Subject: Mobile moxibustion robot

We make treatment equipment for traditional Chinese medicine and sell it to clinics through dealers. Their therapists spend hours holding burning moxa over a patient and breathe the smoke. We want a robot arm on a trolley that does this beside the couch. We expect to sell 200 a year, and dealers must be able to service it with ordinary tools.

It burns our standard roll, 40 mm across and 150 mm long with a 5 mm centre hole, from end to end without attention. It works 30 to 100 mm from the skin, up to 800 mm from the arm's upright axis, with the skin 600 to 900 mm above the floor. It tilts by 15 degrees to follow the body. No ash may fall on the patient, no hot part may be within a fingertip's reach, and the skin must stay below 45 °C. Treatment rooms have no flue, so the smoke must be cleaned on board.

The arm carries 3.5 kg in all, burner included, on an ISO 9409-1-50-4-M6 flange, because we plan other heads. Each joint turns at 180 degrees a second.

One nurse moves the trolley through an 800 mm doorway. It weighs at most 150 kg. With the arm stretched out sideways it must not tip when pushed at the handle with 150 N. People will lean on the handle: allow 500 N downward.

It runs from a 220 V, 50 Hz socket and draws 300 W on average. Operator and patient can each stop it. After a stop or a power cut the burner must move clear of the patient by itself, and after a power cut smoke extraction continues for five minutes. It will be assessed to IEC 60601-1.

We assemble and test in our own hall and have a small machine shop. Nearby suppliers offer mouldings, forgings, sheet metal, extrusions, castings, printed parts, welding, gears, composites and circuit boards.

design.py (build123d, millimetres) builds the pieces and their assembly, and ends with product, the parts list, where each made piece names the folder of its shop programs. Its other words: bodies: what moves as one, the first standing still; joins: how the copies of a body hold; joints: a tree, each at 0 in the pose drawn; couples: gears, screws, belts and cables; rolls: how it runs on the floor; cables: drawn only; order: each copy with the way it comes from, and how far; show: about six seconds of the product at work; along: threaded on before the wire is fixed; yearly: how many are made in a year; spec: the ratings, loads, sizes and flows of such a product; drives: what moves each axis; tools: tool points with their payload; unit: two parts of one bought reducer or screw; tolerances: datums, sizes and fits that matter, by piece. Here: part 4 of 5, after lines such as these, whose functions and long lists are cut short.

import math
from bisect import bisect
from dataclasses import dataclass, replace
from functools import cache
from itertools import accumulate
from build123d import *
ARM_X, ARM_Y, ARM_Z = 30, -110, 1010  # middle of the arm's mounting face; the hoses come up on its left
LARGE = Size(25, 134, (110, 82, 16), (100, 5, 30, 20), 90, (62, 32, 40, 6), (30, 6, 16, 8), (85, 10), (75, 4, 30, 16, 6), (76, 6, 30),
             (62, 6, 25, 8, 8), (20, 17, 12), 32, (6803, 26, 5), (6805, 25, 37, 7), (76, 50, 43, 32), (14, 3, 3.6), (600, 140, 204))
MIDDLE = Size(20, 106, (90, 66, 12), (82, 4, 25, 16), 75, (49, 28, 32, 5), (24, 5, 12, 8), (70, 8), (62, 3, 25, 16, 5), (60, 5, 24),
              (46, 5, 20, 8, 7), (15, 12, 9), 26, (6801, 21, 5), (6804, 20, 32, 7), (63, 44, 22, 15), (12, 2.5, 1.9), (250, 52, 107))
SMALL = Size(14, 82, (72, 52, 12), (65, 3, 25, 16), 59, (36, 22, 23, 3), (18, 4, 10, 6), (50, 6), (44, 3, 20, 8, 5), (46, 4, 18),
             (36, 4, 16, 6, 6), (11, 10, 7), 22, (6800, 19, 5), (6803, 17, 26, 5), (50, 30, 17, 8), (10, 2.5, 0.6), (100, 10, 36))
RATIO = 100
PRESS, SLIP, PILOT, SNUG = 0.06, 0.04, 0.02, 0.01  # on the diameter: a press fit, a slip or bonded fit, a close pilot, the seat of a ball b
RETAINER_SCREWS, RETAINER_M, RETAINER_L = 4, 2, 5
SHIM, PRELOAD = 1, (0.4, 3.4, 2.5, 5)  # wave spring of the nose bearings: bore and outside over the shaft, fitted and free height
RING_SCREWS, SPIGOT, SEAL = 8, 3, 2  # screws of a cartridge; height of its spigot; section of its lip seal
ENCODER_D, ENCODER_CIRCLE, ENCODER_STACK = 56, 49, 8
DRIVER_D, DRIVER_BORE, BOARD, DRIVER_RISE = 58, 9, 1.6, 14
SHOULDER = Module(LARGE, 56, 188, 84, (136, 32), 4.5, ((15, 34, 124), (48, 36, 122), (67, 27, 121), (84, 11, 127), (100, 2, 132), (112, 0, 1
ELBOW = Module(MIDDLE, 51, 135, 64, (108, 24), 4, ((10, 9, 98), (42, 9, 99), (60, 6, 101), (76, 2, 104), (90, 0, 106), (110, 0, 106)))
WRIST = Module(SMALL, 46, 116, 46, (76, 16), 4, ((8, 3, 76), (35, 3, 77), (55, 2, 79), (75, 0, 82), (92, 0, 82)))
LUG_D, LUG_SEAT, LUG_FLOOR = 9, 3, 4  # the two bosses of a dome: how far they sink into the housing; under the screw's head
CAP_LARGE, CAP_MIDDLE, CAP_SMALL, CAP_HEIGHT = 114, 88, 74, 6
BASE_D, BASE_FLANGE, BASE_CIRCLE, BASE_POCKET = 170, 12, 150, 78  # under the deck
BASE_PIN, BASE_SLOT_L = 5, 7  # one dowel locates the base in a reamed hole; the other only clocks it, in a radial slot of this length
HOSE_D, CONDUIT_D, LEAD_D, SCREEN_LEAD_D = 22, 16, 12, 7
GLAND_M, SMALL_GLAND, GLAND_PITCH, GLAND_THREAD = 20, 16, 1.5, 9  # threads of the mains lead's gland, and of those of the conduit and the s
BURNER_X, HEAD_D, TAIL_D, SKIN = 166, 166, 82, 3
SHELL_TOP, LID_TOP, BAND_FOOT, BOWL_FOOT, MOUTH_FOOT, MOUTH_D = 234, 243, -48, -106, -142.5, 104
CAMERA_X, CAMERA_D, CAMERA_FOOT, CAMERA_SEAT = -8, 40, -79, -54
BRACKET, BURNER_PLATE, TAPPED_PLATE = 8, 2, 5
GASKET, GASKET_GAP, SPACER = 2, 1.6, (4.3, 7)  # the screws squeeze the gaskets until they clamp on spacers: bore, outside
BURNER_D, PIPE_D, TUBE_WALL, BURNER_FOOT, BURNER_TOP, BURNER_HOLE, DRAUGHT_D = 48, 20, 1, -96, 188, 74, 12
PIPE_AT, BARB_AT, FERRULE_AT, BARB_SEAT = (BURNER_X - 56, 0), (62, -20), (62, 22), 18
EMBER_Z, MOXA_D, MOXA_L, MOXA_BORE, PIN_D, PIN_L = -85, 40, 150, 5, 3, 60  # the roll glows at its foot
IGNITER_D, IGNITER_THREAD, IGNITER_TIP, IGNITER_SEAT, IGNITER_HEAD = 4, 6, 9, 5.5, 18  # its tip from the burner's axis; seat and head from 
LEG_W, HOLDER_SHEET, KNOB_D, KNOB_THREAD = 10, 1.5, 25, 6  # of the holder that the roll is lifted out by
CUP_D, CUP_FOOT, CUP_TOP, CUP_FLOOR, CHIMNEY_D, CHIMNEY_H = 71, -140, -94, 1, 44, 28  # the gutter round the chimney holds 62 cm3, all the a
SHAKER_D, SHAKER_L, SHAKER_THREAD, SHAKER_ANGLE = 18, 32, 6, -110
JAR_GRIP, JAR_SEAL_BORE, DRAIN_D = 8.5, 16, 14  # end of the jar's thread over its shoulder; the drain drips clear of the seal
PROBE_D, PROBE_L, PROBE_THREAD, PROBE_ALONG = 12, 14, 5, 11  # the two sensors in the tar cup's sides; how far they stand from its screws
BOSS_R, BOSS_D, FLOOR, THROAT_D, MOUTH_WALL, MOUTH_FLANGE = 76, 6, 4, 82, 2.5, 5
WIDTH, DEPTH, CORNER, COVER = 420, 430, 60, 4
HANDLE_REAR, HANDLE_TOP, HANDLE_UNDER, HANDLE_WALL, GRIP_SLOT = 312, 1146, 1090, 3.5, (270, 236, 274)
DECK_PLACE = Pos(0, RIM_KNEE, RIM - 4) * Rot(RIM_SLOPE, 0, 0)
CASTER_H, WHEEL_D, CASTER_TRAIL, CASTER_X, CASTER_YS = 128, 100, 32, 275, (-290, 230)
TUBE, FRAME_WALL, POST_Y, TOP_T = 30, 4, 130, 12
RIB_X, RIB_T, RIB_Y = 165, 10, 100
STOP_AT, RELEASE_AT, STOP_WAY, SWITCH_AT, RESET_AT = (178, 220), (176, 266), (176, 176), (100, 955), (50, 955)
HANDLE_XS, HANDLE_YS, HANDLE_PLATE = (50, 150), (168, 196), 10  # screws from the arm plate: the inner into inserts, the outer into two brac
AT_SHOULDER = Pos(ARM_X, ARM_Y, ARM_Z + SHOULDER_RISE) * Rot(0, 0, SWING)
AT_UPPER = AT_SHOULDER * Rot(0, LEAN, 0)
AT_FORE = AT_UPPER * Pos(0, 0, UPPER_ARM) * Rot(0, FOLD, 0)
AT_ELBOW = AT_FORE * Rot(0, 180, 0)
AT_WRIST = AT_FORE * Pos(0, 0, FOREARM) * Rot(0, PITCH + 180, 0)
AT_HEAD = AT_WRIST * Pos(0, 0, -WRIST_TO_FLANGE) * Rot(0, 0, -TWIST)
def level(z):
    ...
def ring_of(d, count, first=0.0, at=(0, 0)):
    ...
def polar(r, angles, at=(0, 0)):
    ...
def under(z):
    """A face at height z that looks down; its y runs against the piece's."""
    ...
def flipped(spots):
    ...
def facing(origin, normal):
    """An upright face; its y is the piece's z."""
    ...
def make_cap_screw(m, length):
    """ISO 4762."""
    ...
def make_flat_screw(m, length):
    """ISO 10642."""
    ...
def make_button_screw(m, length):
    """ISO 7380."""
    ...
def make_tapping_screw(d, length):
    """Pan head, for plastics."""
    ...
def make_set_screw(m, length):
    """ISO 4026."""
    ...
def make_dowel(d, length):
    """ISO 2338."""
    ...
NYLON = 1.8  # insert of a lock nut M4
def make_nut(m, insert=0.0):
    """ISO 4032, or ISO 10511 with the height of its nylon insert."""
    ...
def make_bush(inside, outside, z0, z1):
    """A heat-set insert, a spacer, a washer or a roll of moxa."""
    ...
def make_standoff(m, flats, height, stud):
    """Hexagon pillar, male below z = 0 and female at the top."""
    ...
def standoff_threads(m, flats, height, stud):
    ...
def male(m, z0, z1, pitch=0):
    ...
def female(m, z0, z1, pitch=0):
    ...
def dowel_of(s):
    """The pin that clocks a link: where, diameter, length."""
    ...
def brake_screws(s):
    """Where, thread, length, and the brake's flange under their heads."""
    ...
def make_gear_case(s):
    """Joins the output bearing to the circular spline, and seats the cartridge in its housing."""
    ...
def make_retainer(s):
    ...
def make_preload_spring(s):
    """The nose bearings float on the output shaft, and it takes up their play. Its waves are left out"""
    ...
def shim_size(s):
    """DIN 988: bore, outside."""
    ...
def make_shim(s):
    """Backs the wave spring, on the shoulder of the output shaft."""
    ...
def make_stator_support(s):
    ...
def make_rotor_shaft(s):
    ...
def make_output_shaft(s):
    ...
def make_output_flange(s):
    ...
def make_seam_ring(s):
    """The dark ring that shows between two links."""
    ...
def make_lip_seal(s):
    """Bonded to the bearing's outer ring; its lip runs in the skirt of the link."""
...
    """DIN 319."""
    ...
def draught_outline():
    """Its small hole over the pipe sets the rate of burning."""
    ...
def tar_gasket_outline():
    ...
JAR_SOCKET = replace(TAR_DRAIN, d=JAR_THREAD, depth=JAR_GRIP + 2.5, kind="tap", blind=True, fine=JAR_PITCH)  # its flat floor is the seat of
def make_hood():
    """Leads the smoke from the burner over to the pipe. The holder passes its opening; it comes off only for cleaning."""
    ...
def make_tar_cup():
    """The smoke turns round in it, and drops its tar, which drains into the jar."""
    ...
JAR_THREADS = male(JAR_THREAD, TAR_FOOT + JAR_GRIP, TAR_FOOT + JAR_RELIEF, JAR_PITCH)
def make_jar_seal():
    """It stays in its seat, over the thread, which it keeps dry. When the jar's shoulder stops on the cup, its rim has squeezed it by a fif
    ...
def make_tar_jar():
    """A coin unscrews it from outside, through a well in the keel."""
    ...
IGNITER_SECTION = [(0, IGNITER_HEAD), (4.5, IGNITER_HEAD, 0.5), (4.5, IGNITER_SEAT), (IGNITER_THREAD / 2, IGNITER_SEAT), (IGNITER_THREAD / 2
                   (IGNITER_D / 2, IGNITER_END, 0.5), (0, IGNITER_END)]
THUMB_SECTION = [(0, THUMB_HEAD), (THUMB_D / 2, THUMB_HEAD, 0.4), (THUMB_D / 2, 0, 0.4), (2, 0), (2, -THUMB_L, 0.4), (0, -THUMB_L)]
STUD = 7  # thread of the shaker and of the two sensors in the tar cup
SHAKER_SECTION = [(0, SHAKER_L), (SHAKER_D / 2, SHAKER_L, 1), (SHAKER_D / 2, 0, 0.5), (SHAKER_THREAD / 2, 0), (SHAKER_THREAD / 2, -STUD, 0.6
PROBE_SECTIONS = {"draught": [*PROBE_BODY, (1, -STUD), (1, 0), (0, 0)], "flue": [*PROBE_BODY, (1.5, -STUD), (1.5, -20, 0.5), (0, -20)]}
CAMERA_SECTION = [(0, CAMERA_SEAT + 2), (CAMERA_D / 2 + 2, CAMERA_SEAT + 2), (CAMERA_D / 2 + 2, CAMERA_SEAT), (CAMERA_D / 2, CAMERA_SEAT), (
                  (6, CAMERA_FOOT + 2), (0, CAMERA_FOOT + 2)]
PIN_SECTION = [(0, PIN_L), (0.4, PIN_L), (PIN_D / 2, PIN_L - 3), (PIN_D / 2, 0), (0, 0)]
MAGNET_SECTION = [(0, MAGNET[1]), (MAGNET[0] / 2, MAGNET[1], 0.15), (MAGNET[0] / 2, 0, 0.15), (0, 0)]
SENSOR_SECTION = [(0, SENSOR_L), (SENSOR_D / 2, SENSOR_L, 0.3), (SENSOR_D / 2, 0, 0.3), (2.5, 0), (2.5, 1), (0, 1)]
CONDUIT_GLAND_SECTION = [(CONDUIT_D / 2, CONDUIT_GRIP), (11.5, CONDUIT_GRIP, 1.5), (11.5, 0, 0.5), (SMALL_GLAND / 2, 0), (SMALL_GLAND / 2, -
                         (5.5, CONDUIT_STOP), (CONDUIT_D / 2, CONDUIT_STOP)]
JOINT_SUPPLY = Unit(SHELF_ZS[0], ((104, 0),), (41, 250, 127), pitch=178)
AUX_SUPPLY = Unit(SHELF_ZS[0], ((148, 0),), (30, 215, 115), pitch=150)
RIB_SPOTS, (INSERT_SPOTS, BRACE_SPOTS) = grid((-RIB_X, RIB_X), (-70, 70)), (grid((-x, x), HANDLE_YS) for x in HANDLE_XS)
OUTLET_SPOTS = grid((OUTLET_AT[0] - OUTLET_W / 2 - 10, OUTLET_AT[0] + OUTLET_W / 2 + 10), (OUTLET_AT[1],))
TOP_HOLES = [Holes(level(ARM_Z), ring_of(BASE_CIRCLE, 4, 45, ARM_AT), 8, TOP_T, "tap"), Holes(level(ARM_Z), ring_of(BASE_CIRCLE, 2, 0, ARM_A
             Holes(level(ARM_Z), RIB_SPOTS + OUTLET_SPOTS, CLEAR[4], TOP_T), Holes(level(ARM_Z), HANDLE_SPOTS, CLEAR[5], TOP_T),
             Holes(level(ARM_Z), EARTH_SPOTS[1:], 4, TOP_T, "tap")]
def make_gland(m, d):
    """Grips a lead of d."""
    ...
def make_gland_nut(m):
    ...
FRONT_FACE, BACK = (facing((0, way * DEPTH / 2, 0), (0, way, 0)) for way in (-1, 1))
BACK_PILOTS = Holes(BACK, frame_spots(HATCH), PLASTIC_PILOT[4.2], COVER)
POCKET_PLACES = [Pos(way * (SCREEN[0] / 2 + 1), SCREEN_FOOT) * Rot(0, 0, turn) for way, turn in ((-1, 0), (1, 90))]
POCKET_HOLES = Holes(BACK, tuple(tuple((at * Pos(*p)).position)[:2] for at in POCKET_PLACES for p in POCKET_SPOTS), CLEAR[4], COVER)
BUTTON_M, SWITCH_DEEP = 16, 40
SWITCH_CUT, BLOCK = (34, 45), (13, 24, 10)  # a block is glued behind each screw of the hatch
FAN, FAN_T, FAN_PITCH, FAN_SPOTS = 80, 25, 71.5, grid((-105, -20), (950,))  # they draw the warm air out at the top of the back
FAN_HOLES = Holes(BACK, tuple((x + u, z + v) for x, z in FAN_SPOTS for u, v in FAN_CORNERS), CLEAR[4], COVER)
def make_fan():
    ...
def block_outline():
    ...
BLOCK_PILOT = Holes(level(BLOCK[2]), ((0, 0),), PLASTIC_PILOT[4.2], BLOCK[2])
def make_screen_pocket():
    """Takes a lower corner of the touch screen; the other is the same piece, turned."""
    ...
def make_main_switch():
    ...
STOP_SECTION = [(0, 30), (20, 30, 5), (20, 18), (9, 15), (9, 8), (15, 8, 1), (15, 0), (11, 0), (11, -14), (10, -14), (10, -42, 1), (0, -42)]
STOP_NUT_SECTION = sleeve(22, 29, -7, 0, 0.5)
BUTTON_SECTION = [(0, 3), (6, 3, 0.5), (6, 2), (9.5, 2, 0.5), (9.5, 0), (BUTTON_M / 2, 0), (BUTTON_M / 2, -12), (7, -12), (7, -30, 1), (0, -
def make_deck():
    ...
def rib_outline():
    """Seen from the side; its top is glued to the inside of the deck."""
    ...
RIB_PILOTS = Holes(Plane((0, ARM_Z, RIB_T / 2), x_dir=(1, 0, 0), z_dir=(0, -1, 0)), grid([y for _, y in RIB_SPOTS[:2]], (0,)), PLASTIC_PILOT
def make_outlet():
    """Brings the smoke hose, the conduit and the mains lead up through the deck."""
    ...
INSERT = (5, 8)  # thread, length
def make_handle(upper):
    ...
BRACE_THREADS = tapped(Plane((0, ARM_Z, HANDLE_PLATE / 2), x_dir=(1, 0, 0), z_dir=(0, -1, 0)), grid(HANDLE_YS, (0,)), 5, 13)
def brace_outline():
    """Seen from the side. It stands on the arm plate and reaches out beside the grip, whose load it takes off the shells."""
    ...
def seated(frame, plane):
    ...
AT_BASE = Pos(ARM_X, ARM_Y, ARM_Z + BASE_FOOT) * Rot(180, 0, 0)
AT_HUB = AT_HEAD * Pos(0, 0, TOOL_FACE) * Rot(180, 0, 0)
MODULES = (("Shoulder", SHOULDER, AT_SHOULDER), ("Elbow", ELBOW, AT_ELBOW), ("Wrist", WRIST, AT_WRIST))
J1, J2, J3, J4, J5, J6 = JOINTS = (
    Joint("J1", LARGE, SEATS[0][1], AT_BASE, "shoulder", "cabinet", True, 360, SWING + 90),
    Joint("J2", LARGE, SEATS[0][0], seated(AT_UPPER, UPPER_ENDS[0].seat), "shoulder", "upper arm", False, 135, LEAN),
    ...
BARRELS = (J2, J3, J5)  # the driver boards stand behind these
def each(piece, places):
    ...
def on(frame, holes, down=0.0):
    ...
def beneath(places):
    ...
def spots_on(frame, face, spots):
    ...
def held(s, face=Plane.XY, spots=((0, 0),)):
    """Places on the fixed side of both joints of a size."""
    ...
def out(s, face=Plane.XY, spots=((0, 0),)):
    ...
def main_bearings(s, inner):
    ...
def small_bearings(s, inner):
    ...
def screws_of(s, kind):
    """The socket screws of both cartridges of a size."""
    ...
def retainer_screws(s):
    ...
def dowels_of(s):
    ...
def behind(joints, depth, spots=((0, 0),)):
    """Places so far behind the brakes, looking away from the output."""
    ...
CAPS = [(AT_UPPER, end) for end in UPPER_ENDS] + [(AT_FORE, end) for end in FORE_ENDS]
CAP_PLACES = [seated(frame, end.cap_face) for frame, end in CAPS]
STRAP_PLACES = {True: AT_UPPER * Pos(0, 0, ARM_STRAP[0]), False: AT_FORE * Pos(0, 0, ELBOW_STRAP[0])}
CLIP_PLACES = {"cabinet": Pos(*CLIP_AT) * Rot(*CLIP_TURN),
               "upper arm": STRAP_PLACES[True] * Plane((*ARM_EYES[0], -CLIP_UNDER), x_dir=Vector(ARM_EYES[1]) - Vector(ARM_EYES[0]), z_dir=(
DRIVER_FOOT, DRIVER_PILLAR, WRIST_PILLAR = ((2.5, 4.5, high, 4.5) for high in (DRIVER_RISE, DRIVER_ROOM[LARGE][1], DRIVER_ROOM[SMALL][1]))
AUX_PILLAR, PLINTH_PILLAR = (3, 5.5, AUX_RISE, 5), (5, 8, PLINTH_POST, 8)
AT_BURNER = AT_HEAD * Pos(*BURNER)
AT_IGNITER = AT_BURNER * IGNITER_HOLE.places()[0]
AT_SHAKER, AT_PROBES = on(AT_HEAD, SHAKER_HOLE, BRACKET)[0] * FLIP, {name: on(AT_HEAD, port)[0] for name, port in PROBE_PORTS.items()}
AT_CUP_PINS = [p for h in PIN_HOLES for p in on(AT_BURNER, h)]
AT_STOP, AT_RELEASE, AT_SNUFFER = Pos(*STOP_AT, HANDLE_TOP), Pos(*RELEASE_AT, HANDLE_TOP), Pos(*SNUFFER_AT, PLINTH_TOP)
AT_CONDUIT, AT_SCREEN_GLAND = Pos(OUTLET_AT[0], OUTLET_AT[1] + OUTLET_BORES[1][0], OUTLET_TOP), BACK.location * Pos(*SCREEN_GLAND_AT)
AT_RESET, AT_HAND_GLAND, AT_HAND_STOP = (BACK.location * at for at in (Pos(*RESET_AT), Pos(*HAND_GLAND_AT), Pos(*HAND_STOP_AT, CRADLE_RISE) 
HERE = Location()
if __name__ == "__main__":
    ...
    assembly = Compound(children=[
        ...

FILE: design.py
        *each(make_screen_pocket(), [BACK.location * at for at in POCKET_PLACES]),  # Screen pocket
        *each(make_tapping_screw(4.2, 16), beneath(POCKET_HOLES.places(COVER))),  # Pocket screw
        AT_SCREEN_GLAND * make_gland(SMALL_GLAND, SCREEN_LEAD_D),  # Screen gland-1
        *each(make_gland_nut(SMALL_GLAND), [AT_CONDUIT * Pos(0, 0, -SKIN), *(at * Pos(0, 0, -COVER) for at in (AT_SCREEN_GLAND, AT_HAND_GLAND))]),  # Gland nut
        *each(make_flat(block_outline(), 0, BLOCK[2], BLOCK_PILOT), BACK_PILOTS.places(COVER + BLOCK[2])),  # Screw block
        *each(make_tapping_screw(4.2, 16), BACK_PILOTS.places(-COVER)),  # Hatch screw
        *each(make_fan(), spots_on(HERE, BACK.offset(-COVER), FAN_SPOTS)),  # Cabinet fan
        *each(make_button_screw(4, 35), FAN_HOLES.places()),  # Fan screw
        *each(make_nut(4, NYLON), beneath(FAN_HOLES.places(COVER + FAN_T))),  # Fan nut
        BACK.location * Pos(*SWITCH_AT) * make_main_switch(),  # Main switch-1
        AT_RESET * make_round(BUTTON_SECTION),  # Reset button-1
        AT_RESET * Pos(0, 0, -COVER) * make_gland_nut(BUTTON_M),  # Reset button nut-1
        HERE * make_handle(True),  # Upper handle shell-1
        HERE * make_handle(False),  # Lower handle shell-1
        *each(make_flat(brace_outline(), 0, HANDLE_PLATE, BRACE_THREADS), [Plane.YZ.offset(way * HANDLE_XS[1] - HANDLE_PLATE / 2).location for way in (-1, 1)]),  # Handle bracket
        *each(make_bush(INSERT[0], INSERT[0] + 1, -INSERT[1], 0), spots_on(HERE, under(ARM_Z), flipped(INSERT_SPOTS))),  # Handle insert
        *each(make_cap_screw(5, 20), spots_on(HERE, under(ARM_Z - TOP_T), flipped(INSERT_SPOTS))),  # Handle screw
        *each(make_cap_screw(5, 25), spots_on(HERE, under(ARM_Z - TOP_T), flipped(BRACE_SPOTS))),  # Bracket screw
        AT_STOP * make_round(STOP_SECTION),  # Stop button-1
        AT_STOP * Pos(0, 0, -HANDLE_WALL) * make_round(STOP_NUT_SECTION),  # Stop button nut-1
        AT_RELEASE * make_round(BUTTON_SECTION),  # Release button-1
        AT_RELEASE * Pos(0, 0, -HANDLE_WALL) * make_gland_nut(BUTTON_M),  # Release button nut-1
        HERE * make_outlet(),  # Hose outlet-1
        DECK_PLACE * make_deck(),  # Deck-1
        *each(make_flat(rib_outline(), 0, RIB_T, RIB_PILOTS), [Plane.YZ.offset(x - RIB_T / 2).location for x in (-RIB_X, RIB_X)]),  # Deck rib
        *each(make_tapping_screw(4.2, 25), spots_on(HERE, under(ARM_Z - TOP_T), flipped(RIB_SPOTS + OUTLET_SPOTS))),  # Deck screw
        # Links
        AT_BASE * make_base(),  # Base-1
        *each(make_dowel(BASE_PIN, 20), [p * Pos(0, 0, -10) for p in TOP_HOLES[1].places()]),  # Base dowel
        *each(make_cap_screw(8, 25), TOP_HOLES[0].places(-BASE_FLANGE)),  # Base bolt
        AT_SHOULDER * make_housing(SHOULDER),  # Shoulder housing-1
        AT_SHOULDER * make_dome(SHOULDER),  # Shoulder dome-1
        AT_UPPER * make_link(False),  # Upper arm-1
        AT_ELBOW * make_housing(ELBOW),  # Elbow housing-1
        AT_ELBOW * make_dome(ELBOW),  # Elbow dome-1
        AT_FORE * make_link(True),  # Forearm-1
        AT_WRIST * make_housing(WRIST),  # Wrist housing-1
        AT_WRIST * make_dome(WRIST),  # Wrist dome-1
        *each(make_cap_screw(3, 10), [p for _, m, at in MODULES for p in spots_on(at, lug_face(m, LUG_FLOOR), lug_spots(m))]),  # Dome screw
        *each(make_set_screw(4, 10), [p for h in lock_holes() for p in on(AT_WRIST, h, (SMALL.barrel - SMALL.case + SLIP) / 2 - 10)]),  # Lock screw
        CAP_PLACES[0] * make_cap(CAP_LARGE),  # Large cap-1
        CAP_PLACES[1] * make_cap(CAP_MIDDLE),  # Middle cap-1
        *each(make_cap(CAP_SMALL), CAP_PLACES[2:]),  # Small cap
        *each(make_flat_screw(3, 10), [p for at, (_, end) in zip(CAP_PLACES, CAPS) for p in spots_on(at, level(CAP_RIM), cap_spots(end.cap))]),  # Cap screw
        AT_HUB * make_flange_hub(),  # Flange hub-1
        AT_HUB * make_tool_flange(),  # Tool flange-1
        *each(make_flat_screw(3, 10), on(AT_HUB, TOOL_SCREWS)),  # Flange screw
        *each(make_tool_port(), on(AT_HUB, HUB_PORT)),  # Tool port
        STRAP_PLACES[True] * make_strap(True, True),  # Arm strap with eyes-1
        STRAP_PLACES[True] * make_strap(True, False),  # Arm strap-1
        STRAP_PLACES[False] * make_strap(False, True),  # Elbow strap with eyes-1
        STRAP_PLACES[False] * make_strap(False, False),  # Elbow strap-1
        *each(make_tapping_screw(4.2, 16), [p for arm, at in STRAP_PLACES.items() for p in on(at, strap_holes(arm))]),  # Strap screw
        *each(make_hose_clip(), CLIP_PLACES.values()),  # Hose clip
        # Cartridges of J1 and J2
        *each(make_gear_case(LARGE), held(LARGE)),  # Gear case 25
        *each(make_stator_support(LARGE), held(LARGE)),  # Stator support 25
        *each(make_rotor_shaft(LARGE), held(LARGE)),  # Rotor shaft 25
        *each(make_output_shaft(LARGE), out(LARGE)),  # Output shaft 25
        *each(make_output_flange(LARGE), out(LARGE)),  # Output flange 25
        *each(make_seam_ring(LARGE), held(LARGE)),  # Seam ring 25
        *each(make_lip_seal(LARGE), held(LARGE)),  # Lip seal 25
        *each(make_roller_outer(LARGE), held(LARGE)),  # Roller bearing outer 25
        *each(make_roller_inner(LARGE), out(LARGE)),  # Roller bearing inner 25
        *each(make_circular_spline(LARGE), held(LARGE)),  # Circular spline 25
        *each(make_flexspline(LARGE), out(LARGE)),  # Flexspline 25
        *each(make_wave_generator(LARGE), held(LARGE)),  # Wave generator 25
        *each(make_stator(LARGE), held(LARGE)),  # Stator 25
        *each(make_rotor(LARGE), held(LARGE)),  # Rotor 25
        *each(make_brake(LARGE), held(LARGE)),  # Brake 25
        *each(make_brake_disc(LARGE), held(LARGE)),  # Brake disc 25
        *each(make_motor_ring(LARGE), held(LARGE)),  # Motor encoder ring 25
        *each(make_output_ring(LARGE), out(LARGE)),  # Output encoder ring 25
        *main_bearings(LARGE, False),  # Motor bearing outer 25
        *main_bearings(LARGE, True),  # Motor bearing inner 25
        *small_bearings(LARGE, False),  # Nose bearing outer 25
        *small_bearings(LARGE, True),  # Nose bearing inner 25
        *each(make_retainer(LARGE), held(LARGE)),  # Bearing retainer 25
        *retainer_screws(LARGE),  # Retainer screw 25
        *each(make_preload_spring(LARGE), out(LARGE)),  # Preload spring 25
        *each(make_shim(LARGE), out(LARGE)),  # Preload shim 25
        *screws_of(LARGE, "ring"),  # Ring screw 25
        *screws_of(LARGE, "keeper"),  # Keeper screw 25
        *screws_of(LARGE, "spline"),  # Spline screw 25
        *screws_of(LARGE, "brake"),  # Brake screw 25
        *screws_of(LARGE, "cup"),  # Cup screw 25
        *screws_of(LARGE, "link"),  # Link screw 25
        *dowels_of(LARGE),  # Link dowel 25
        # Cartridges of J3 and J4
        *each(make_gear_case(MIDDLE), held(MIDDLE)),  # Gear case 20
        *each(make_stator_support(MIDDLE), held(MIDDLE)),  # Stator support 20
        *each(make_rotor_shaft(MIDDLE), held(MIDDLE)),  # Rotor shaft 20
        *each(make_output_shaft(MIDDLE), out(MIDDLE)),  # Output shaft 20
        *each(make_output_flange(MIDDLE), out(MIDDLE)),  # Output flange 20
        *each(make_seam_ring(MIDDLE), held(MIDDLE)),  # Seam ring 20
        *each(make_lip_seal(MIDDLE), held(MIDDLE)),  # Lip seal 20
        *each(make_roller_outer(MIDDLE), held(MIDDLE)),  # Roller bearing outer 20
        *each(make_roller_inner(MIDDLE), out(MIDDLE)),  # Roller bearing inner 20
        *each(make_circular_spline(MIDDLE), held(MIDDLE)),  # Circular spline 20
        *each(make_flexspline(MIDDLE), out(MIDDLE)),  # Flexspline 20
        *each(make_wave_generator(MIDDLE), held(MIDDLE)),  # Wave generator 20
        *each(make_stator(MIDDLE), held(MIDDLE)),  # Stator 20
        *each(make_rotor(MIDDLE), held(MIDDLE)),  # Rotor 20
        *each(make_brake(MIDDLE), held(MIDDLE)),  # Brake 20
        *each(make_brake_disc(MIDDLE), held(MIDDLE)),  # Brake disc 20
        *each(make_motor_ring(MIDDLE), held(MIDDLE)),  # Motor encoder ring 20
        *each(make_output_ring(MIDDLE), out(MIDDLE)),  # Output encoder ring 20
        *main_bearings(MIDDLE, False),  # Motor bearing outer 20
        *main_bearings(MIDDLE, True),  # Motor bearing inner 20
        *small_bearings(MIDDLE, False),  # Nose bearing outer 20
        *small_bearings(MIDDLE, True),  # Nose bearing inner 20
        *each(make_retainer(MIDDLE), held(MIDDLE)),  # Bearing retainer 20
        *retainer_screws(MIDDLE),  # Retainer screw 20
        *each(make_preload_spring(MIDDLE), out(MIDDLE)),  # Preload spring 20
        *each(make_shim(MIDDLE), out(MIDDLE)),  # Preload shim 20
        *screws_of(MIDDLE, "ring"),  # Ring screw 20
        *screws_of(MIDDLE, "keeper"),  # Keeper screw 20
        *screws_of(MIDDLE, "spline"),  # Spline screw 20
        *screws_of(MIDDLE, "brake"),  # Brake screw 20
        *screws_of(MIDDLE, "cup"),  # Cup screw 20
        *screws_of(MIDDLE, "link"),  # Link screw 20
        *dowels_of(MIDDLE),  # Link dowel 20
        # Cartridges of J5 and J6
        *each(make_gear_case(SMALL), held(SMALL)),  # Gear case 14
        *each(make_stator_support(SMALL), held(SMALL)),  # Stator support 14
        *each(make_rotor_shaft(SMALL), held(SMALL)),  # Rotor shaft 14
        *each(make_output_shaft(SMALL), out(SMALL)),  # Output shaft 14
        *each(make_output_flange(SMALL), out(SMALL)),  # Output flange 14
        *each(make_seam_ring(SMALL), held(SMALL)),  # Seam ring 14
        *each(make_lip_seal(SMALL), held(SMALL)),  # Lip seal 14
        *each(make_roller_outer(SMALL), held(SMALL)),  # Roller bearing outer 14
        *each(make_roller_inner(SMALL), out(SMALL)),  # Roller bearing inner 14
        *each(make_circular_spline(SMALL), held(SMALL)),  # Circular spline 14
        *each(make_flexspline(SMALL), out(SMALL)),  # Flexspline 14
        *each(make_wave_generator(SMALL), held(SMALL)),  # Wave generator 14
        *each(make_stator(SMALL), held(SMALL)),  # Stator 14
        *each(make_rotor(SMALL), held(SMALL)),  # Rotor 14
        *each(make_brake(SMALL), held(SMALL)),  # Brake 14
        *each(make_brake_disc(SMALL), held(SMALL)),  # Brake disc 14
        *each(make_motor_ring(SMALL), held(SMALL)),  # Motor encoder ring 14
        *each(make_output_ring(SMALL), out(SMALL)),  # Output encoder ring 14
        *main_bearings(SMALL, False),  # Motor bearing outer 14
        *main_bearings(SMALL, True),  # Motor bearing inner 14
        *small_bearings(SMALL, False),  # Nose bearing outer 14
        *small_bearings(SMALL, True),  # Nose bearing inner 14
        *each(make_retainer(SMALL), held(SMALL)),  # Bearing retainer 14
        *retainer_screws(SMALL),  # Retainer screw 14
        *each(make_preload_spring(SMALL), out(SMALL)),  # Preload spring 14
        *each(make_shim(SMALL), out(SMALL)),  # Preload shim 14
        *screws_of(SMALL, "ring"),  # Ring screw 14
        *screws_of(SMALL, "keeper"),  # Keeper screw 14
        *screws_of(SMALL, "spline"),  # Spline screw 14
        *screws_of(SMALL, "brake"),  # Brake screw 14
        *screws_of(SMALL, "cup"),  # Cup screw 14
        *screws_of(SMALL, "link"),  # Link screw 14
        *dowels_of(SMALL),  # Link dowel 14
        # Encoders and drivers
        *each(make_read_head(), [j.held * BOARD_TURN * Pos(0, 0, j.size.back) for j in JOINTS]),  # Encoder head
        *each(make_cap_screw(2.5, 12), behind(JOINTS, [ENCODER_STACK], ring_of(ENCODER_CIRCLE, 3, 60))),  # Encoder screw
        *each(make_standoff(*DRIVER_FOOT), behind(BARRELS, [0], DRIVER_HOLES.spots)),  # Driver foot
        *each(make_standoff(*DRIVER_PILLAR), behind([J2, J3], board_tops(LARGE)[:1], DRIVER_HOLES.spots)),  # Driver pillar
        *each(make_standoff(*WRIST_PILLAR), behind([J5], board_tops(SMALL)[:1], DRIVER_HOLES.spots)),  # Wrist pillar
        *each(make_driver_board(), behind([J2, J3], [top - BOARD for top in board_tops(LARGE)])[:3]),  # Driver board
        *each(make_driver_board(), behind([J3], [board_tops(MIDDLE)[1] - BOARD])),  # Forearm board
        *each(make_driver_board(), behind([J5], [top - BOARD for top in board_tops(SMALL)])),  # Wrist board
        *each(make_cap_screw(2.5, 6), [p for j in BARRELS for p in behind([j], board_tops(j.size)[1:], DRIVER_HOLES.spots)]),  # Driver screw
        # Head
        AT_HEAD * make_bracket(),  # Head bracket-1
        AT_HEAD * make_round(PILOT_SECTION),  # Head pilot-1
        AT_HEAD * Pos(*TOOL_DOWEL.spots[0], -7) * make_dowel(6, 12),  # Head dowel-1
        *each(make_cap_screw(6, 16), spots_on(AT_HEAD, under(-BRACKET), TOOL_THREADS.spots)),  # Head bolt
        AT_HEAD * Pos(*BARB_AT) * make_round(BARB_SECTION),  # Hose barb-1
        *each(make_round(CONDUIT_GLAND_SECTION), [AT_HEAD * Pos(*FERRULE_AT), AT_CONDUIT]),  # Conduit gland
        AT_HEAD * Pos(0, 0, (GASKET_GAP - GASKET) / 2) * make_flat(burner_gasket_outline(), 0, GASKET),  # Burner gasket-1
        *each(make_bush(*SPACER, 0, GASKET_GAP), spots_on(AT_HEAD, level(0), BURNER_SCREWS) + spots_on(AT_HEAD, level(TAR_TOP), TAR_LUGS)),  # Gasket spacer
        AT_HEAD * make_flat(burner_plate_outline(False), GASKET_GAP, TAPPED_PLATE, FOOT_THREADS),  # Lower burner plate-1
        AT_HEAD * make_flat(burner_plate_outline(True), PLATE_HEAD, BURNER_PLATE),  # Upper burner plate-1
        *each(make_nut(4), spots_on(AT_HEAD, under(PLATE_HEAD), HOOD_LUGS)),  # Hood nut
        AT_BURNER * make_tube("burner"),  # Burner tube-1
        AT_BURNER * make_shield(),  # Heat shield-1
        AT_HEAD * Pos(*PIPE_AT) * make_tube("pipe"),  # Smoke pipe-1
        AT_BURNER * make_flat(grate_outline(), GRATE_Z, BURNER_PLATE),  # Grate-1
        AT_BURNER * Pos(0, 0, GRATE_Z) * make_round(PIN_SECTION),  # Moxa pin-1
        *each(make_flat(leg_outline(), 0, HOLDER_SHEET), [seated(AT_BURNER, facing((way * LEG_X, 0, GRATE_Z), (way, 0, 0))) for way in (-1, 1)]),  # Holder leg
        AT_BURNER * make_flat(holder_cap_outline(), HOOD_TOP, HOLDER_SHEET),  # Holder cap-1

        AT_BURNER * Pos(0, 0, HOOD_TOP + HOLDER_SHEET) * make_knob(),  # Holder knob-1
        seated(AT_BURNER, under(HOOD_TOP)) * make_cap_screw(KNOB_THREAD, 10),  # Knob screw-1
        AT_IGNITER * make_round(BOSS_SECTION),  # Igniter boss-1
        AT_IGNITER * make_round(IGNITER_SECTION),  # Igniter-1
        *each(make_cap_screw(4, 14), spots_on(AT_HEAD, under(-BRACKET), BURNER_SCREWS)),  # Burner screw
        AT_BURNER * Pos(0, 0, EMBER_Z) * make_bush(MOXA_BORE, MOXA_D, 0, MOXA_L),  # Moxa roll-1
        AT_HEAD * make_flat(draught_outline(), BURNER_TOP, HOOD_FOOT - BURNER_TOP),  # Draught plate-1
        AT_HEAD * make_hood(),  # Smoke hood-1
        *each(make_round(THUMB_SECTION), spots_on(AT_HEAD, level(HOOD_TOP), HOOD_LUGS)),  # Thumb screw
        AT_HEAD * Pos(0, 0, TAR_TOP + (GASKET_GAP - GASKET) / 2) * make_flat(tar_gasket_outline(), 0, GASKET),  # Tar cup gasket-1
        AT_HEAD * make_tar_cup(),  # Tar cup-1
        *each(make_cap_screw(3, 40), spots_on(AT_HEAD, under(TAR_FOOT), flipped(TAR_LUGS))),  # Tar cup screw
        AT_HEAD * Pos(*TAR_MIDDLE) * make_tar_jar(),  # Tar jar-1
        AT_HEAD * Pos(*TAR_MIDDLE) * make_jar_seal(),  # Jar seal-1
        AT_PROBES["draught"] * make_round(PROBE_SECTIONS["draught"]),  # Draught sensor-1
        AT_PROBES["flue"] * make_round(PROBE_SECTIONS["flue"]),  # Flue thermometer-1
        AT_SHAKER * make_round(SHAKER_SECTION),  # Ash shaker-1
        AT_HEAD * make_band(),  # Head band-1
        *each(make_tapping_screw(2.9, 16), spots_on(AT_HEAD, level(0), polar(BOSS_R, BOSS_ANGLES, BURNER))),  # Head band screw
        AT_HEAD * make_shell(),  # Head shell-1
        *each(make_tapping_screw(2.9, 16), spots_on(AT_HEAD, under(-BRACKET), polar(BOSS_R, LUG_ANGLES, BURNER))),  # Shell screw
        AT_HEAD * make_lid(),  # Head lid-1
        AT_HEAD * make_bowl(),  # Head bowl-1
        *each(make_tapping_screw(2.9, 13), spots_on(AT_HEAD, under(BOWL_SEAT), polar(BOSS_R, BOSS_ANGLES, BURNER))),  # Bowl screw
        AT_HEAD * Pos(CAMERA_X, 0) * make_round(CAMERA_SECTION),  # Camera-1
        AT_HEAD * make_sensor_carrier(),  # Sensor carrier-1
        *each(make_tapping_screw(2.9, 13), spots_on(AT_HEAD, level(BOWL_FOOT + FLOOR), POD_SCREWS)),  # Carrier screw
        AT_HEAD * SENSOR_PLACES[0] * make_round(SENSOR_SECTION),  # Skin thermometer-1
        AT_HEAD * SENSOR_PLACES[1] * make_round(SENSOR_SECTION),  # Distance sensor-1
        AT_BURNER * make_mouth(),  # Mouth-1
        *each(make_cap_screw(3, 8), on(AT_HEAD, MOUTH_THREADS, -FLOOR)),  # Mouth screw
        AT_BURNER * make_ash_screen(),  # Ash screen-1
        AT_BURNER * make_tube("cup"),  # Ash cup-1
        AT_BURNER * make_flat(cup_floor_outline(), CUP_FOOT, CUP_FLOOR),  # Ash cup floor-1
        AT_BURNER * make_tube("chimney"),  # Ash cup chimney-1
        *each(make_round(CUP_PIN_SECTION), AT_CUP_PINS),  # Bayonet pin
        AT_BURNER * make_guard(),  # Scald guard-1
        *each(make_tapping_screw(2.9, 9.5), spots_on(AT_BURNER, level(CUP_SEAT), GUTTER_SCREWS)),  # Guard screw
        *each(make_round(MAGNET_SECTION), spots_on(AT_HEAD, level(LID_SEAT), HOOD_LUGS)),  # Lid magnet
    ])


# ---------------------------------------------------------------- the product
def point(frame, *p):
    return [round(v, 3) for v in (frame * Pos(*p)).position]


def way(frame, *v):
    return [round(b - a, 6) for a, b in zip(frame.position, (frame * Pos(*(v or (0, 0, 1)))).position)]


def named(name, count=1, lot=0):
    """The names of so many copies, after lot such sets."""
    return [f"{name}-{lot * count + k + 1}" for k in range(count)]


def made(material, finish, *names):
    return {name: {"folder": name.lower().replace(" ", "_"), "material": material, "finish": finish} for name in names}


def bought(name, finish, grams, material="steel", **more):
    return {"bought": name, "finish": finish, "grams": grams, "material": material, **more}


def standard(**names):
    return {piece.replace("_", " "): {"bought": name} for piece, name in names.items()}


WHITE, ARM_PAINT, DARK, BLACK, EARTH = "#f1f2f2 paint", "#dcdee2 paint", "#262a36 plastic", "black plastic", "#9bc53d rubber"
# Catalogue masses in grams: bearing outer and inner, circular spline, flexspline, wave generator, stator, rotor, brake, brake disc
UNIT_GRAMS = {25: (470, 520, 190, 70, 140, 610, 365, 330, 45), 20: (250, 270, 115, 42, 75, 175, 145, 200, 30), 14: (165, 185, 42, 20, 24, 92, 32, 110, 18)}


def cartridge_pieces(s):
    n, g = s.n, UNIT_GRAMS[s.n]
    roller = f"crossed roller bearing {s.shaft[0]} x {s.ring[0]} x {s.ring[2]}, sealed, with holes in both rings"
    gear = f"strain wave gear set CSG-{n}-{RATIO}-2A, {s.rating[1]} N m on average, {s.rating[2]} N m peak"
    motor = f"frameless brushless motor {s.stator[0]} x {s.stator[3]}, 48 V {s.rating[0]} W"
    brake = f"spring-applied brake 24 V 5 W, {s.brake[2]} N m, with a floating disc on a splined hub, and a groove for the leads"
    spring = f"crest-to-crest wave spring {s.shaft[1] + PRELOAD[0]:g} x {s.shaft[1] + PRELOAD[1]:g}, free height {PRELOAD[3]}, 22 N at {PRELOAD[2]}"
    _, brake_m, brake_l, _ = brake_screws(s)
    screws = {"Ring": s.ring_screws[1:3], "Keeper": s.ring_screws[1::2], "Spline": s.spline_screws[1:3], "Brake": (brake_m, brake_l), "Cup": s.cup_screws[1:3], "Link": s.link_screws[1:3]}
    return {**made("aluminium 7075-T6", "aluminium", f"Gear case {n}", f"Output flange {n}"), **made("aluminium 6061-T6", "aluminium", f"Stator support {n}"),
            **made("alloy steel 42CrMo4", "steel", f"Rotor shaft {n}", f"Output shaft {n}"), **made("acetal (POM)", BLACK, f"Seam ring {n}"),
            **made("stainless steel 304", "stainless steel", f"Bearing retainer {n}"), f"Retainer screw {n}": {"bought": f"ISO10642 M{RETAINER_M}x{RETAINER_L}"},
            f"Preload spring {n}": bought(spring, "steel", 0.6, "spring steel"), f"Preload shim {n}": bought("shim ring DIN 988 {} x {} x {}".format(*shim_size(s), SHIM), "steel", 1.2),
            f"Lip seal {n}": bought(f"dust lip seal {s.ring[0]} x {s.ring[0] + 2 * SEAL} x 4 NBR, cut to size", "black rubber", 3, "rubber NBR"),
            f"Roller bearing outer {n}": bought(roller, "steel", g[0]),
            f"Roller bearing inner {n}": bought(roller, "steel", g[1], threads=[t for h in roller_threads(s) for t in h.threads()]),
            f"Circular spline {n}": bought(gear, "steel", g[2]), f"Flexspline {n}": bought(gear, "steel", g[3]), f"Wave generator {n}": bought(gear, "steel", g[4]),
            f"Stator {n}": bought(motor, "copper", g[5]), f"Rotor {n}": bought(motor, "steel", g[6]),
            f"Brake {n}": bought(brake, "blackened steel", g[7], threads=brake_threads(s).threads()), f"Brake disc {n}": bought(brake, "steel", g[8]),
            f"Motor encoder ring {n}": bought(f"magnet ring 42 x {s.main[1] - 3} for the motor's encoder", "dark grey paint", 14),
            f"Output encoder ring {n}": bought(f"magnet ring 31 x {s.tail} for the output's absolute encoder", "dark grey paint", 9),
            **{f"{kind} bearing {ring} {n}": {"bought": f"BEARING {number}"} for kind, number in (("Motor", s.main[0]), ("Nose", s.small[0])) for ring in ("outer", "inner")},
            **{f"{kind} screw {n}": {"bought": f"ISO4762 M{m}x{length}"} for kind, (m, length) in screws.items()},
            f"Link dowel {n}": {"bought": "ISO2338 {}x{}".format(*dowel_of(s)[1:])}}


CASTER = "medical caster 100 with total lock and M12 stem, 100 kg"
PENDANT = "hand-held 10 inch touch screen 24 V 8 W, with a two-channel stop button and a three-position enabling switch, on a stretching lead"
PIECES = {
    **made("mild steel S235", "light grey paint", "Floor plate", "Ballast plate", "Post", "Cross rail", "Side rail", "Arm plate"),
    **made("galvanised steel DX51D", "zinc steel", "Bulkhead", "Control tray"),
    **made("stainless steel 304", "stainless steel", "Filter case", "Filter end", "Filter lid", "Inlet flange", "Inlet pipe", "Lower burner plate", "Upper burner plate", "Burner tube", "Heat shield", "Smoke pipe",
           "Grate", "Moxa pin", "Holder leg", "Holder cap", "Igniter boss", "Draught plate", "Ash cup", "Ash cup floor", "Ash cup chimney", "Bayonet pin", "Snuffer", "Snuffer foot"),
    **made("silicone", "#b5452f rubber", "Burner gasket", "Tar cup gasket"), **made("foam", "black rubber", "Filter gasket"),
    **made("ABS V0", "#f1f2f2 plastic", "Plinth", "Front cover", "Rear cover", "Service hatch", "Deck rib", "Screw block"), **made("ABS V0", DARK, "Deck"), **made("ABS V0", "#12181c plastic", "Dark band"),
    **made("acrylic", "#1428e6 plastic", "Light strip"), **made("acrylic", BLACK, "Name plate"),
    **made("PC-ABS V0", "#f1f2f2 plastic", "Upper handle shell", "Lower handle shell", "Head shell"), **made("PC-ABS V0", "#d5dad8 plastic", "Head band", "Head bowl"),
    **made("PC-ABS V0", BLACK, "Hose outlet", "Shoulder dome", "Elbow dome", "Wrist dome", "Large cap", "Middle cap", "Small cap", "Head lid"),
    **made("PA12", WHITE, "Sensor carrier"), **made("PA12", "#f1f2f2 plastic", "Scald guard"),
    **made("PA12", BLACK, "Cord holder", "Screen pocket", "Hand stop cradle", "Hose clip", "Arm strap with eyes", "Arm strap", "Elbow strap with eyes", "Elbow strap"),
    **made("aluminium A356", ARM_PAINT, "Shoulder housing", "Upper arm", "Elbow housing", "Forearm", "Wrist housing"),
    **made("aluminium 6061-T6", "aluminium", "Base", "Flange hub", "Tool flange", "Head bracket", "Head pilot", "Smoke hood", "Tar cup", "Tar jar", "Mouth", "Handle bracket"),
    **made("aluminium 6061-T6", "black anodised aluminium", "Hose barb"),
    **made("FR4", "green", "Driver board", "Forearm board", "Wrist board", "Auxiliary board"),
    **cartridge_pieces(LARGE), **cartridge_pieces(MIDDLE), **cartridge_pieces(SMALL),
    "Caster fork": bought(CASTER, "light grey plastic", 450, threads=[male(12, CASTER_H, CASTER_H + 14)]), "Caster wheel": bought(CASTER, "grey rubber", 300, "PA6"),
    "Catalyst": bought("insulated catalytic smoke oxidiser 24 V 120 W for 300 C at 1 l/s, with a counter-flow heat exchanger of 75 %, thermostat and thermal fuse", "stainless steel", 2900),
    "Cooler": bought("finned gas cooler with fan 24 V 3 W", "aluminium", 900, "aluminium"),
    "Coarse filter": bought("G4 pre-filter cartridge 180 x 140 x 40", "white plastic", 120, "PP"), "Carbon filter": bought("activated carbon cartridge 180 x 140 x 60", BLACK, 850, "PP"),
    "Fine filter": bought("H13 filter cartridge 180 x 140 x 50", "white plastic", 220, "PP"), "Blower": bought("brushless centrifugal blower 24 V 48 W with tacho output", BLACK, 700, "PA6-GF30"),
    "Transformer": bought("medical toroidal isolating transformer 220 V 800 VA with thermal fuse", BLACK, 6200),
    "Joint supply": bought("power supply 220 V to 48 V 15.7 A, with brake chopper", "aluminium", 1700, "aluminium", threads=JOINT_SUPPLY.holes.threads()),
    "Auxiliary supply": bought("converter 48 V to 24 V 14.6 A", "aluminium", 900, "aluminium", threads=AUX_SUPPLY.holes.threads()),
    "Battery": bought("DC back-up unit 48 V 3 Ah LiFePO4, with charger, cell protection and thermistor, two outputs fused at 15 A and 10 A, "
                      "terminals for an isolating switch in the pack's lead, a status output and a shut-down input", "dark grey paint", 2200),
    "Breaker": bought("electronic circuit breaker 24 V, six channels of 1 to 10 A", "grey plastic", 200, "PA6"),
    "Line filter": bought("mains filter 250 V 6 A with two fuses and earth stud", "zinc steel", 180), "Computer": bought("fanless industrial computer 24 V 25 W with three terminated CAN ports and speaker", "dark grey paint", 1300, "aluminium"),
    "Safety relay": bought("programmable two-channel safety relay 24 V for three stop buttons, an enabling switch and a monitored reset, with instant contacts of 6 A and contacts delayed by 2 s",
                           "yellow plastic", 320, "PA6"),
    "Contactor": bought("three-pole contactor 48 V DC 25 A, coil 24 V", "grey plastic", 350, "PA6"),
    "Grommet": bought("open rubber grommet for a hole of 34", "black rubber", 4, "rubber EPDM"), "LED tape": bought("blue LED tape 24 V 2 W, self-adhesive", "white plastic", 6, "PET"),
    "Touch screen": bought(PENDANT, BLACK, 1000, "ABS"), "Screen stop button": bought(PENDANT, "red plastic", 15, "PA6"),
    "Hand stop": bought("hand-held stop button with two opening contacts, on a lead that stretches to 3 m", "red plastic", 70, "PA6"),
    "Main switch": bought("snap-in three-pole rocker switch 250 V AC / 65 V DC 25 A", BLACK, 70, "PA6"),
    "Mains plug": bought("moulded mains plug GB 1002, 250 V 10 A, on its lead", BLACK, 35, "PVC"),
    "Cord gland": bought("cable gland M20 x 1.5 with strain relief, for 7 to 13", BLACK, 11, "PA6", threads=[male(GLAND_M, 0, -GLAND_THREAD, GLAND_PITCH)]),
    **{name: bought("cable gland M16 x 1.5 with strain relief, for 4 to 8", BLACK, 7, "PA6", threads=[male(SMALL_GLAND, 0, -GLAND_THREAD, GLAND_PITCH)]) for name in ("Screen gland", "Hand stop gland")},
    "Conduit gland": bought("straight conduit fitting M16 x 1.5 with locking claws, for a conduit of 16", BLACK, 9, "PA6", threads=[male(SMALL_GLAND, 0, -GLAND_THREAD, GLAND_PITCH)]),
    **{name: bought(f"lock nut M{m} x {pitch}", BLACK, 2, "PA6", threads=[female(m, 0, -5, pitch)])
       for name, m, pitch in (("Cord gland nut", GLAND_M, GLAND_PITCH), ("Gland nut", SMALL_GLAND, GLAND_PITCH), ("Release button nut", BUTTON_M, 1), ("Reset button nut", BUTTON_M, 1))},
    "Release button": bought("latching push button 16 mm, 24 V 3 A, two closing contacts and one opening", "yellow plastic", 12, "PA6", threads=[male(BUTTON_M, 0, -12, 1)]),
    "Reset button": bought("momentary push button 16 mm, 24 V 3 A", "blue plastic", 12, "PA6", threads=[male(BUTTON_M, 0, -12, 1)]),
    "Earth washer": bought("serrated lock washer DIN 6798 A 4.3", "zinc steel", 0.2), "Earth lug": bought("ring terminal DIN 46234 4 - 2.5", "nickel", 1, "copper"),
    "Gasket spacer": bought("spacer 4.3 x 7 x 1.6", "stainless steel", 0.3, "stainless steel 304"), "Filter lid spacer": bought("spacer 4.3 x 7 x 3.2", "stainless steel", 0.6, "stainless steel 304"),
    "Cabinet fan": bought("axial fan 80 x 25, 24 V 2 W, 45 m3/h", BLACK, 80, "PBT-GF30"),
    "Stop button": bought("emergency stop button 22 mm, two opening contacts", "red plastic", 60, "PA6", threads=[male(22, 0, -14, 1.5)]),
    "Stop button nut": bought("ring nut M22 x 1.5", BLACK, 3, "PA6", threads=[female(22, 0, -7, 1.5)]),
    "Board pillar": bought("male-female standoff M3 x 8", "brass", 1, "brass", threads=standoff_threads(*AUX_PILLAR)),
    **{name: bought(f"male-female standoff M2.5 x {size[2]}", "brass", grams, "brass", threads=standoff_threads(*size))
       for name, size, grams in (("Driver foot", DRIVER_FOOT, 2), ("Driver pillar", DRIVER_PILLAR, 4), ("Wrist pillar", WRIST_PILLAR, 3))},
    "Plinth pillar": bought("male-female standoff M5 x 40", "zinc steel", 17, threads=standoff_threads(*PLINTH_PILLAR)),
    "Encoder head": bought("twin magnetic encoder read head, 17 bit motor and 20 bit absolute output, with a Wiegand turn counter that needs no battery, 3.3 V", "green", 12, "FR4"),
    "Tool port": bought("M8 socket, 8 poles, 24 V 1 A", "nickel", 5, "brass", threads=[male(8, 0, -8, 1)]),
    "Igniter": bought("ceramic igniter 24 V 60 W with M6 body and thermal cut-out", "white plastic", 9, threads=[male(IGNITER_THREAD, IGNITER_SEAT, -TUBE_WALL)]),
    "Ash screen": bought(f"conical strainer {CHIMNEY_D} of woven stainless wire, aperture 0.25, 64 % open, with a sheet collar", "stainless steel", 4, "stainless steel 304"),
    "Ash shaker": bought("sealed vibration motor 24 V 2 W with M6 stud", "nickel", 30, threads=[male(SHAKER_THREAD, 0, -STUD)]),
    "Draught sensor": bought("low-pressure sensor +-500 Pa, 3.3 V, I2C, to 125 C, with a PTFE membrane in its M5 port and an FKM seal", "steel", 7, "stainless steel 304", threads=[male(PROBE_THREAD, 0, -STUD)]),
    "Flue thermometer": bought("screw-in NTC probe 10 k, to 250 C, M5 with an FKM seal", "steel", 7, "stainless steel 304", threads=[male(PROBE_THREAD, 0, -STUD)]),
    "Holder knob": bought(f"ball knob DIN 319 {KNOB_D} M{KNOB_THREAD}", BLACK, 11, "bakelite", threads=KNOB_HOLE.threads()),
    "Jar seal": bought(f"flat sealing ring {JAR_SEAL_BORE} x {JAR_SOCKET.pilot[0]} x {GASKET}, FKM 60 Shore A", "black rubber", 0.7, "rubber FKM"),
    "Thumb screw": bought(f"flat knurled thumb screw DIN 653 M4x{THUMB_L}, head {THUMB_D} x {THUMB_HEAD}", "nickel", 8, threads=[male(4, -3, -THUMB_L)]),
    "Moxa roll": bought("moxa roll 40 x 150", "#b09a62 paint", 75, "card", prop=True), "Camera": bought("depth camera module 5 V 2 W, round, 40", "dark grey plastic", 45, "ABS"),
    "Skin thermometer": bought("infrared thermometer array 16 x 12, 55 degrees, 3.3 V, I2C", "steel", 3),
    "Distance sensor": bought("time-of-flight distance sensor 8 x 8 zones, 3.3 V, I2C", BLACK, 2, "ABS"),
    # Machine screws in arm, head and casters go in with medium thread locker
    **standard(Filter_lid_screw="ISO4762 M4x14", Fitting_screw="ISO7380 M4x8", Floor_screw="ISO7380 M4x8", Unit_screw="ISO7380 M4x10", Shelf_screw="ISO7380 M4x8", Board_screw="ISO4762 M3x6",
               Filter_lid_nut="ISO4032 M4", Hood_nut="ISO4032 M4", Unit_nut="ISO10511 M4", Supply_screw="ISO7380 M4x6", Pillar_nut="ISO4032 M3", Earth_screw="ISO7380 M4x10", Earth_nut="ISO10511 M4",
               Plinth_screw="ISO7380 M5x12", Fan_nut="ISO10511 M4", Bracket_screw="ISO4762 M5x25", Pocket_screw="TAPPING 4.2x16", Cradle_screw="TAPPING 4.2x16",
               Holder_screw="TAPPING 4.2x16", Hatch_screw="TAPPING 4.2x16", Handle_insert="INSERT M5x8", Handle_screw="ISO4762 M5x20", Deck_screw="TAPPING 4.2x25",
               Base_dowel="ISO2338 5x20", Base_bolt="ISO4762 M8x25", Dome_screw="ISO4762 M3x10", Flange_screw="ISO10642 M3x10",
               Encoder_screw="ISO4762 M2.5x12", Driver_screw="ISO4762 M2.5x6", Head_dowel="ISO2338 6x12", Head_bolt="ISO4762 M6x16", Burner_screw="ISO4762 M4x14", Tar_cup_screw="ISO4762 M3x40",
               Head_band_screw="TAPPING 2.9x16", Shell_screw="TAPPING 2.9x16", Bowl_screw="TAPPING 2.9x13", Carrier_screw="TAPPING 2.9x13", Lid_magnet="MAGNET 8x3",
               Mouth_screw="ISO4762 M3x8", Knob_screw="ISO4762 M6x10"),
    "Cover screw": {"bought": "ISO10642 M4x10", "finish": WHITE}, "Band screw": {"bought": "ISO10642 M4x10", "finish": "blackened steel"},
    "Fan screw": {"bought": "ISO7380 M4x35", "finish": "blackened steel"}, "Guard screw": {"bought": "TAPPING 2.9x9.5", "finish": "stainless steel", "material": "stainless steel 304"},
    "Strap screw": {"bought": "TAPPING 4.2x16", "finish": "blackened steel"}, "Cap screw": {"bought": "ISO10642 M3x10", "finish": "blackened steel"}, "Lock screw": {"bought": "ISO4026 M4x10", "finish": "blackened steel"},
}
for name, threads in {"Tar cup": JAR_SOCKET.threads(), "Tar jar": [JAR_THREADS]}.items():
    PIECES[name]["threads"] = threads


def part(j, name, count=1):
    """The copies of a cartridge's piece that belong to one joint."""
    return named(f"{name} {j.size.n}", count, JOINTS.index(j) % 2)


def parts(j, *names):
    counts = {"Ring screw": RING_SCREWS, "Keeper screw": 2, "Spline screw": j.size.spline_screws[3], "Brake screw": 4, "Cup screw": j.size.cup_screws[3],
              "Link screw": j.size.link_screws[3], "Retainer screw": RETAINER_SCREWS, "Nose bearing outer": 2, "Nose bearing inner": 2}
    return [copy for name in names for copy in part(j, name, counts.get(name, 1))]


def encoder(j):
    return named("Encoder head", 1, JOINTS.index(j)), named("Encoder screw", 3, JOINTS.index(j))


HEAD_COPIES = [copy for name, count in {
    "Flange hub": 1, "Tool flange": 1, "Flange screw": 6, "Tool port": 1, "Head bracket": 1, "Head pilot": 1, "Head dowel": 1, "Head bolt": 4, "Hose barb": 1, "Conduit gland": 1, "Burner gasket": 1, "Gasket spacer": 5, "Hood nut": 2,
    "Lower burner plate": 1, "Upper burner plate": 1, "Burner tube": 1, "Heat shield": 1, "Smoke pipe": 1, "Grate": 1, "Moxa pin": 1, "Igniter boss": 1, "Igniter": 1, "Burner screw": 3,
    "Moxa roll": 1, "Draught plate": 1, "Smoke hood": 1, "Thumb screw": 2, "Tar cup gasket": 1, "Tar cup": 1, "Tar cup screw": 2, "Head band": 1, "Head band screw": 4, "Head shell": 1,
    "Shell screw": 4, "Head lid": 1, "Head bowl": 1, "Bowl screw": 4, "Camera": 1, "Sensor carrier": 1, "Carrier screw": 2, "Skin thermometer": 1, "Distance sensor": 1, "Mouth": 1,
    "Holder leg": 2, "Holder cap": 1, "Holder knob": 1, "Knob screw": 1, "Tar jar": 1, "Jar seal": 1, "Mouth screw": 3,
    "Draught sensor": 1, "Flue thermometer": 1, "Ash shaker": 1, "Ash cup floor": 1, "Ash cup chimney": 1, "Bayonet pin": 3, "Scald guard": 1, "Guard screw": 3,
    "Ash screen": 1, "Ash cup": 1, "Lid magnet": 2, "Board pillar": 2, "Auxiliary board": 1, "Board screw": 2}.items() for copy in named(name, count)]


def board_stack(k):
    """From the brake outward: feet, inner board, pillars, outer board."""
    kind, lot = ("Wrist", 0) if MODULES[k][1] is WRIST else ("Driver", k)
    inner, outer = named(f"{kind} board", 2, lot)
    return named("Driver foot", 3, k), [inner], named(f"{kind} pillar", 3, lot), ["Forearm board-1" if MODULES[k][1] is ELBOW else outer]


def module_copies(k):
    name = MODULES[k][0]
    return [f"{name} housing-1", f"{name} dome-1", *named("Dome screw", 2, k), *sum(board_stack(k), []), *named("Driver screw", 3, k)]


BODIES = {"cabinet": ["Floor plate-1"], "shoulder": module_copies(0),
          "upper arm": ["Upper arm-1", "Large cap-1", "Middle cap-1", *named("Cap screw", 6), "Arm strap with eyes-1", "Arm strap-1", *named("Strap screw", 2), "Hose clip-2"],
          "elbow": [*module_copies(1), "Elbow strap with eyes-1", "Elbow strap-1", *named("Strap screw", 2, 1)],
          "forearm": ["Forearm-1", *named("Small cap", 2), *named("Cap screw", 6, 1)], "wrist": [*module_copies(2), *named("Lock screw", 8)], "head": HEAD_COPIES,
          **{f"wheel {k}": [f"Caster wheel-{k}"] for k in (1, 2, 3, 4)}}
for j in JOINTS:
    BODIES[j.housing] += parts(j, "Gear case", "Stator support", "Seam ring", "Lip seal", "Roller bearing outer", "Circular spline", "Stator", "Brake", "Motor bearing outer",
                               "Bearing retainer", "Retainer screw", "Ring screw", "Keeper screw", "Spline screw", "Brake screw") + sum(encoder(j), [])
    BODIES[j.link] += parts(j, "Output shaft", "Output flange", "Roller bearing inner", "Flexspline", "Output encoder ring", "Nose bearing inner", "Preload spring", "Preload shim", "Cup screw", "Link screw", "Link dowel")
    BODIES[f"{j.name} rotor"] = parts(j, "Rotor shaft", "Wave generator", "Rotor", "Brake disc", "Motor encoder ring", "Motor bearing inner", "Nose bearing outer")


def joined(how, one, *others):
    return [[other, one, how] for other in others]


def cartridge_joins(j):
    """Bonded seats take retaining compound; flats carry the torque of wave generator and brake."""
    pressed = {"Rotor shaft": ("Motor bearing inner", "Nose bearing outer"), "Output shaft": ("Output flange",),
               "Stator support": ("Motor bearing outer",), "Output flange": ("Link dowel",)}
    bonded = {"Stator support": ("Stator",), "Rotor shaft": ("Wave generator", "Rotor", "Brake disc", "Motor encoder ring"),
              "Output shaft": ("Output encoder ring",), "Roller bearing outer": ("Lip seal",)}
    return [x for how, pairs in (("press", pressed), ("glue", bonded)) for one, others in pairs.items() for x in joined(how, *part(j, one), *parts(j, *others))]


MAGNETS = named("Lid magnet", 2)
JOINS = [*(x for j in JOINTS for x in cartridge_joins(j)),
         # The frame is MIG welded; filter case, burner, holder, ash cup and snuffer are TIG welded, the moxa pin from under the grate; the screen's collar is spot welded
         *joined("weld", "Floor plate-1", "Ballast plate-1", *named("Post", 4)), *joined("weld", "Arm plate-1", *named("Post", 4)),
         *(x for k in range(4) for x in joined("weld", f"Cross rail-{k + 1}", f"Post-{k % 2 + 1}", f"Post-{k % 2 + 3}") + joined("weld", f"Side rail-{k + 1}", *named("Post", 2, k % 2))),
         *joined("weld", "Filter case-1", *named("Filter end", 2)), *joined("weld", "Inlet flange-1", "Inlet pipe-1"),
         *joined("weld", "Burner tube-1", "Lower burner plate-1", "Upper burner plate-1", "Igniter boss-1"), *joined("weld", "Snuffer foot-1", "Snuffer-1"),
         *joined("weld", "Grate-1", *named("Holder leg", 2)), *joined("weld", "Holder cap-1", *named("Holder leg", 2)), *joined("rests", "Smoke hood-1", "Holder cap-1"),
         *joined("weld", "Smoke pipe-1", "Lower burner plate-1", "Upper burner plate-1"), *joined("weld", "Lower burner plate-1", "Heat shield-1"), *joined("weld", "Grate-1", "Moxa pin-1"),
         *joined("weld", "Ash cup floor-1", "Ash cup-1", "Ash cup chimney-1"), *joined("weld", "Ash cup-1", *named("Bayonet pin", 3)), *joined("weld", "Ash cup chimney-1", "Ash screen-1"),
         *joined("snap", "Mouth-1", "Scald guard-1"), *joined("weld", "Upper burner plate-1", *named("Hood nut", 2)), *joined("weld", "Filter case-1", *named("Filter lid nut", 4)),
         *joined("clamp", "Upper arm-1", "Arm strap with eyes-1", "Arm strap-1"), *joined("clamp", "Elbow housing-1", "Elbow strap with eyes-1", "Elbow strap-1"),
         *joined("snap", "Bulkhead-1", *named("Grommet", 2)), *joined("snap", "Control tray-1", *named("Grommet", 2, 1)), *joined("snap", "Dark band-1", "Main switch-1"),
         *joined("snap", "Hand stop cradle-1", "Hand stop-1"),
         *joined("glue", "Front cover-1", "Light strip-1", "Name plate-1"), *joined("glue", "Light strip-1", "LED tape-1"), *joined("glue", "Deck-1", *named("Deck rib", 2)),
         *joined("glue", "Rear cover-1", *named("Screw block", 4)), *(["Touch screen-1", pocket, "rests"] for pocket in named("Screen pocket", 2)),
         *joined("press", "Lower handle shell-1", *named("Handle insert", 4)), *joined("glue", "Upper handle shell-1", "Lower handle shell-1", *named("Handle bracket", 2)),
         *joined("press", "Arm plate-1", *named("Base dowel", 2)), *joined("press", "Head bracket-1", "Head pilot-1", "Head dowel-1", "Hose barb-1"),
         *joined("glue", "Head lid-1", *MAGNETS), *([a, b, "magnet"] for a, b in zip(MAGNETS, named("Thumb screw", 2))),
         *joined("glue", "Head bowl-1", "Camera-1"), *joined("glue", "Sensor carrier-1", "Skin thermometer-1", "Distance sensor-1"), *joined("rests", "Grate-1", "Moxa roll-1")]

UP, DOWN, FRONT, REAR, LEFT, RIGHT = [0, 0, 1], [0, 0, -1], [0, -1, 0], [0, 1, 0], [-1, 0, 0], [1, 0, 0]

def back(v):
    return [-x for x in v]


def put(copies, side=None, travel=0):
    copies = [copies] if isinstance(copies, str) else copies
    return {"put": copies, "from": side, "travel": travel} if side else {"put": copies}


def led(copies, *path):
    """Put in by several straight moves, given from its place outward."""
    return {**put(copies), "path": list(path)}


def group(name, *steps):
    return {"group": name, "steps": list(steps)}


def cartridge_order(j):
    """The output and the motor are built apart; the output slides into the bearings in the rotor's nose, and brake and encoders close the rear."""
    front, rear = way(j.held), back(way(j.held))
    noses = list(zip(parts(j, "Nose bearing outer"), parts(j, "Nose bearing inner")))
    head, head_screws = encoder(j)
    return [group(f"{j.name} output", put(parts(j, "Roller bearing outer", "Roller bearing inner")), put(parts(j, "Output flange"), front, 20), put(parts(j, "Link dowel"), front, 25),
                  put(parts(j, "Output shaft"), front, 140), put(parts(j, "Flexspline"), rear, 110), put(parts(j, "Cup screw"), rear, 120),
                  put(parts(j, "Preload shim"), rear, 110), put(parts(j, "Preload spring"), rear, 110)),
            group(f"{j.name} shaft", put(parts(j, "Rotor shaft")), *(put(list(rings), front, 20) for rings in noses[::-1])),
            group(f"{j.name} cartridge", put(parts(j, "Stator support")), put(parts(j, "Motor bearing outer", "Motor bearing inner"), front, 20),
                  put(parts(j, "Bearing retainer"), front, 10), put(parts(j, "Retainer screw"), front, 15), put(parts(j, "Stator"), rear, 50),
                  put(f"@{j.name} shaft", front, 80), put(parts(j, "Rotor"), rear, 65), put(parts(j, "Wave generator"), front, 20), put(parts(j, "Circular spline"), front, 20),
                  put(parts(j, "Gear case"), front, 20), put(parts(j, "Spline screw"), front, 45), put(f"@{j.name} output", front, 110), put(parts(j, "Keeper screw"), front, 40),
                  put(parts(j, "Brake", "Brake disc"), rear, 30), put(parts(j, "Brake screw"), rear, 35), put(parts(j, "Motor encoder ring"), rear, 15),
                  put(parts(j, "Output encoder ring"), rear, 15), put(head, rear, 15), put(head_screws, rear, 20), put(parts(j, "Seam ring"), rear, 120), put(parts(j, "Lip seal"), front, 35))]


def module_order(k):
    name, m, frame = MODULES[k]
    pair, inward = JOINTS[2 * k:2 * k + 2], back(way(BARRELS[k].held))
    locks = [put(copy, way(seated(frame, h.face)), 20) for copy, h in zip(named("Lock screw", 8), lock_holes()) if m is WRIST]
    return [*(step for j in pair for step in cartridge_order(j)),
            group(name, put(f"{name} housing-1"), *(step for j in pair for step in (put(f"@{j.name} cartridge", way(j.held), 130), put(parts(j, "Ring screw"), way(j.held), 50))), *locks,
                  *(put(copies, inward, 100) for copies in board_stack(k)),
                  put(named("Driver screw", 3, k), inward, 60), put(f"{name} dome-1", inward, 80), put(named("Dome screw", 2, k), inward, 70),
                  *(strap_order(False) if m is ELBOW else ()))]


def link_order(j, new, cap=None):
    """Brings the next link or module up to a joint, bolts it, and closes the cap over the bolts."""
    front = way(j.held)
    steps = [put(new, back(front) if j.carried else front, 170 if j is J1 else 40), put(parts(j, "Link screw"), front, 130)]
    return steps + ([put(cap[0], front, 15), put(named("Cap screw", 3, cap[1]), front, 20)] if cap else [])
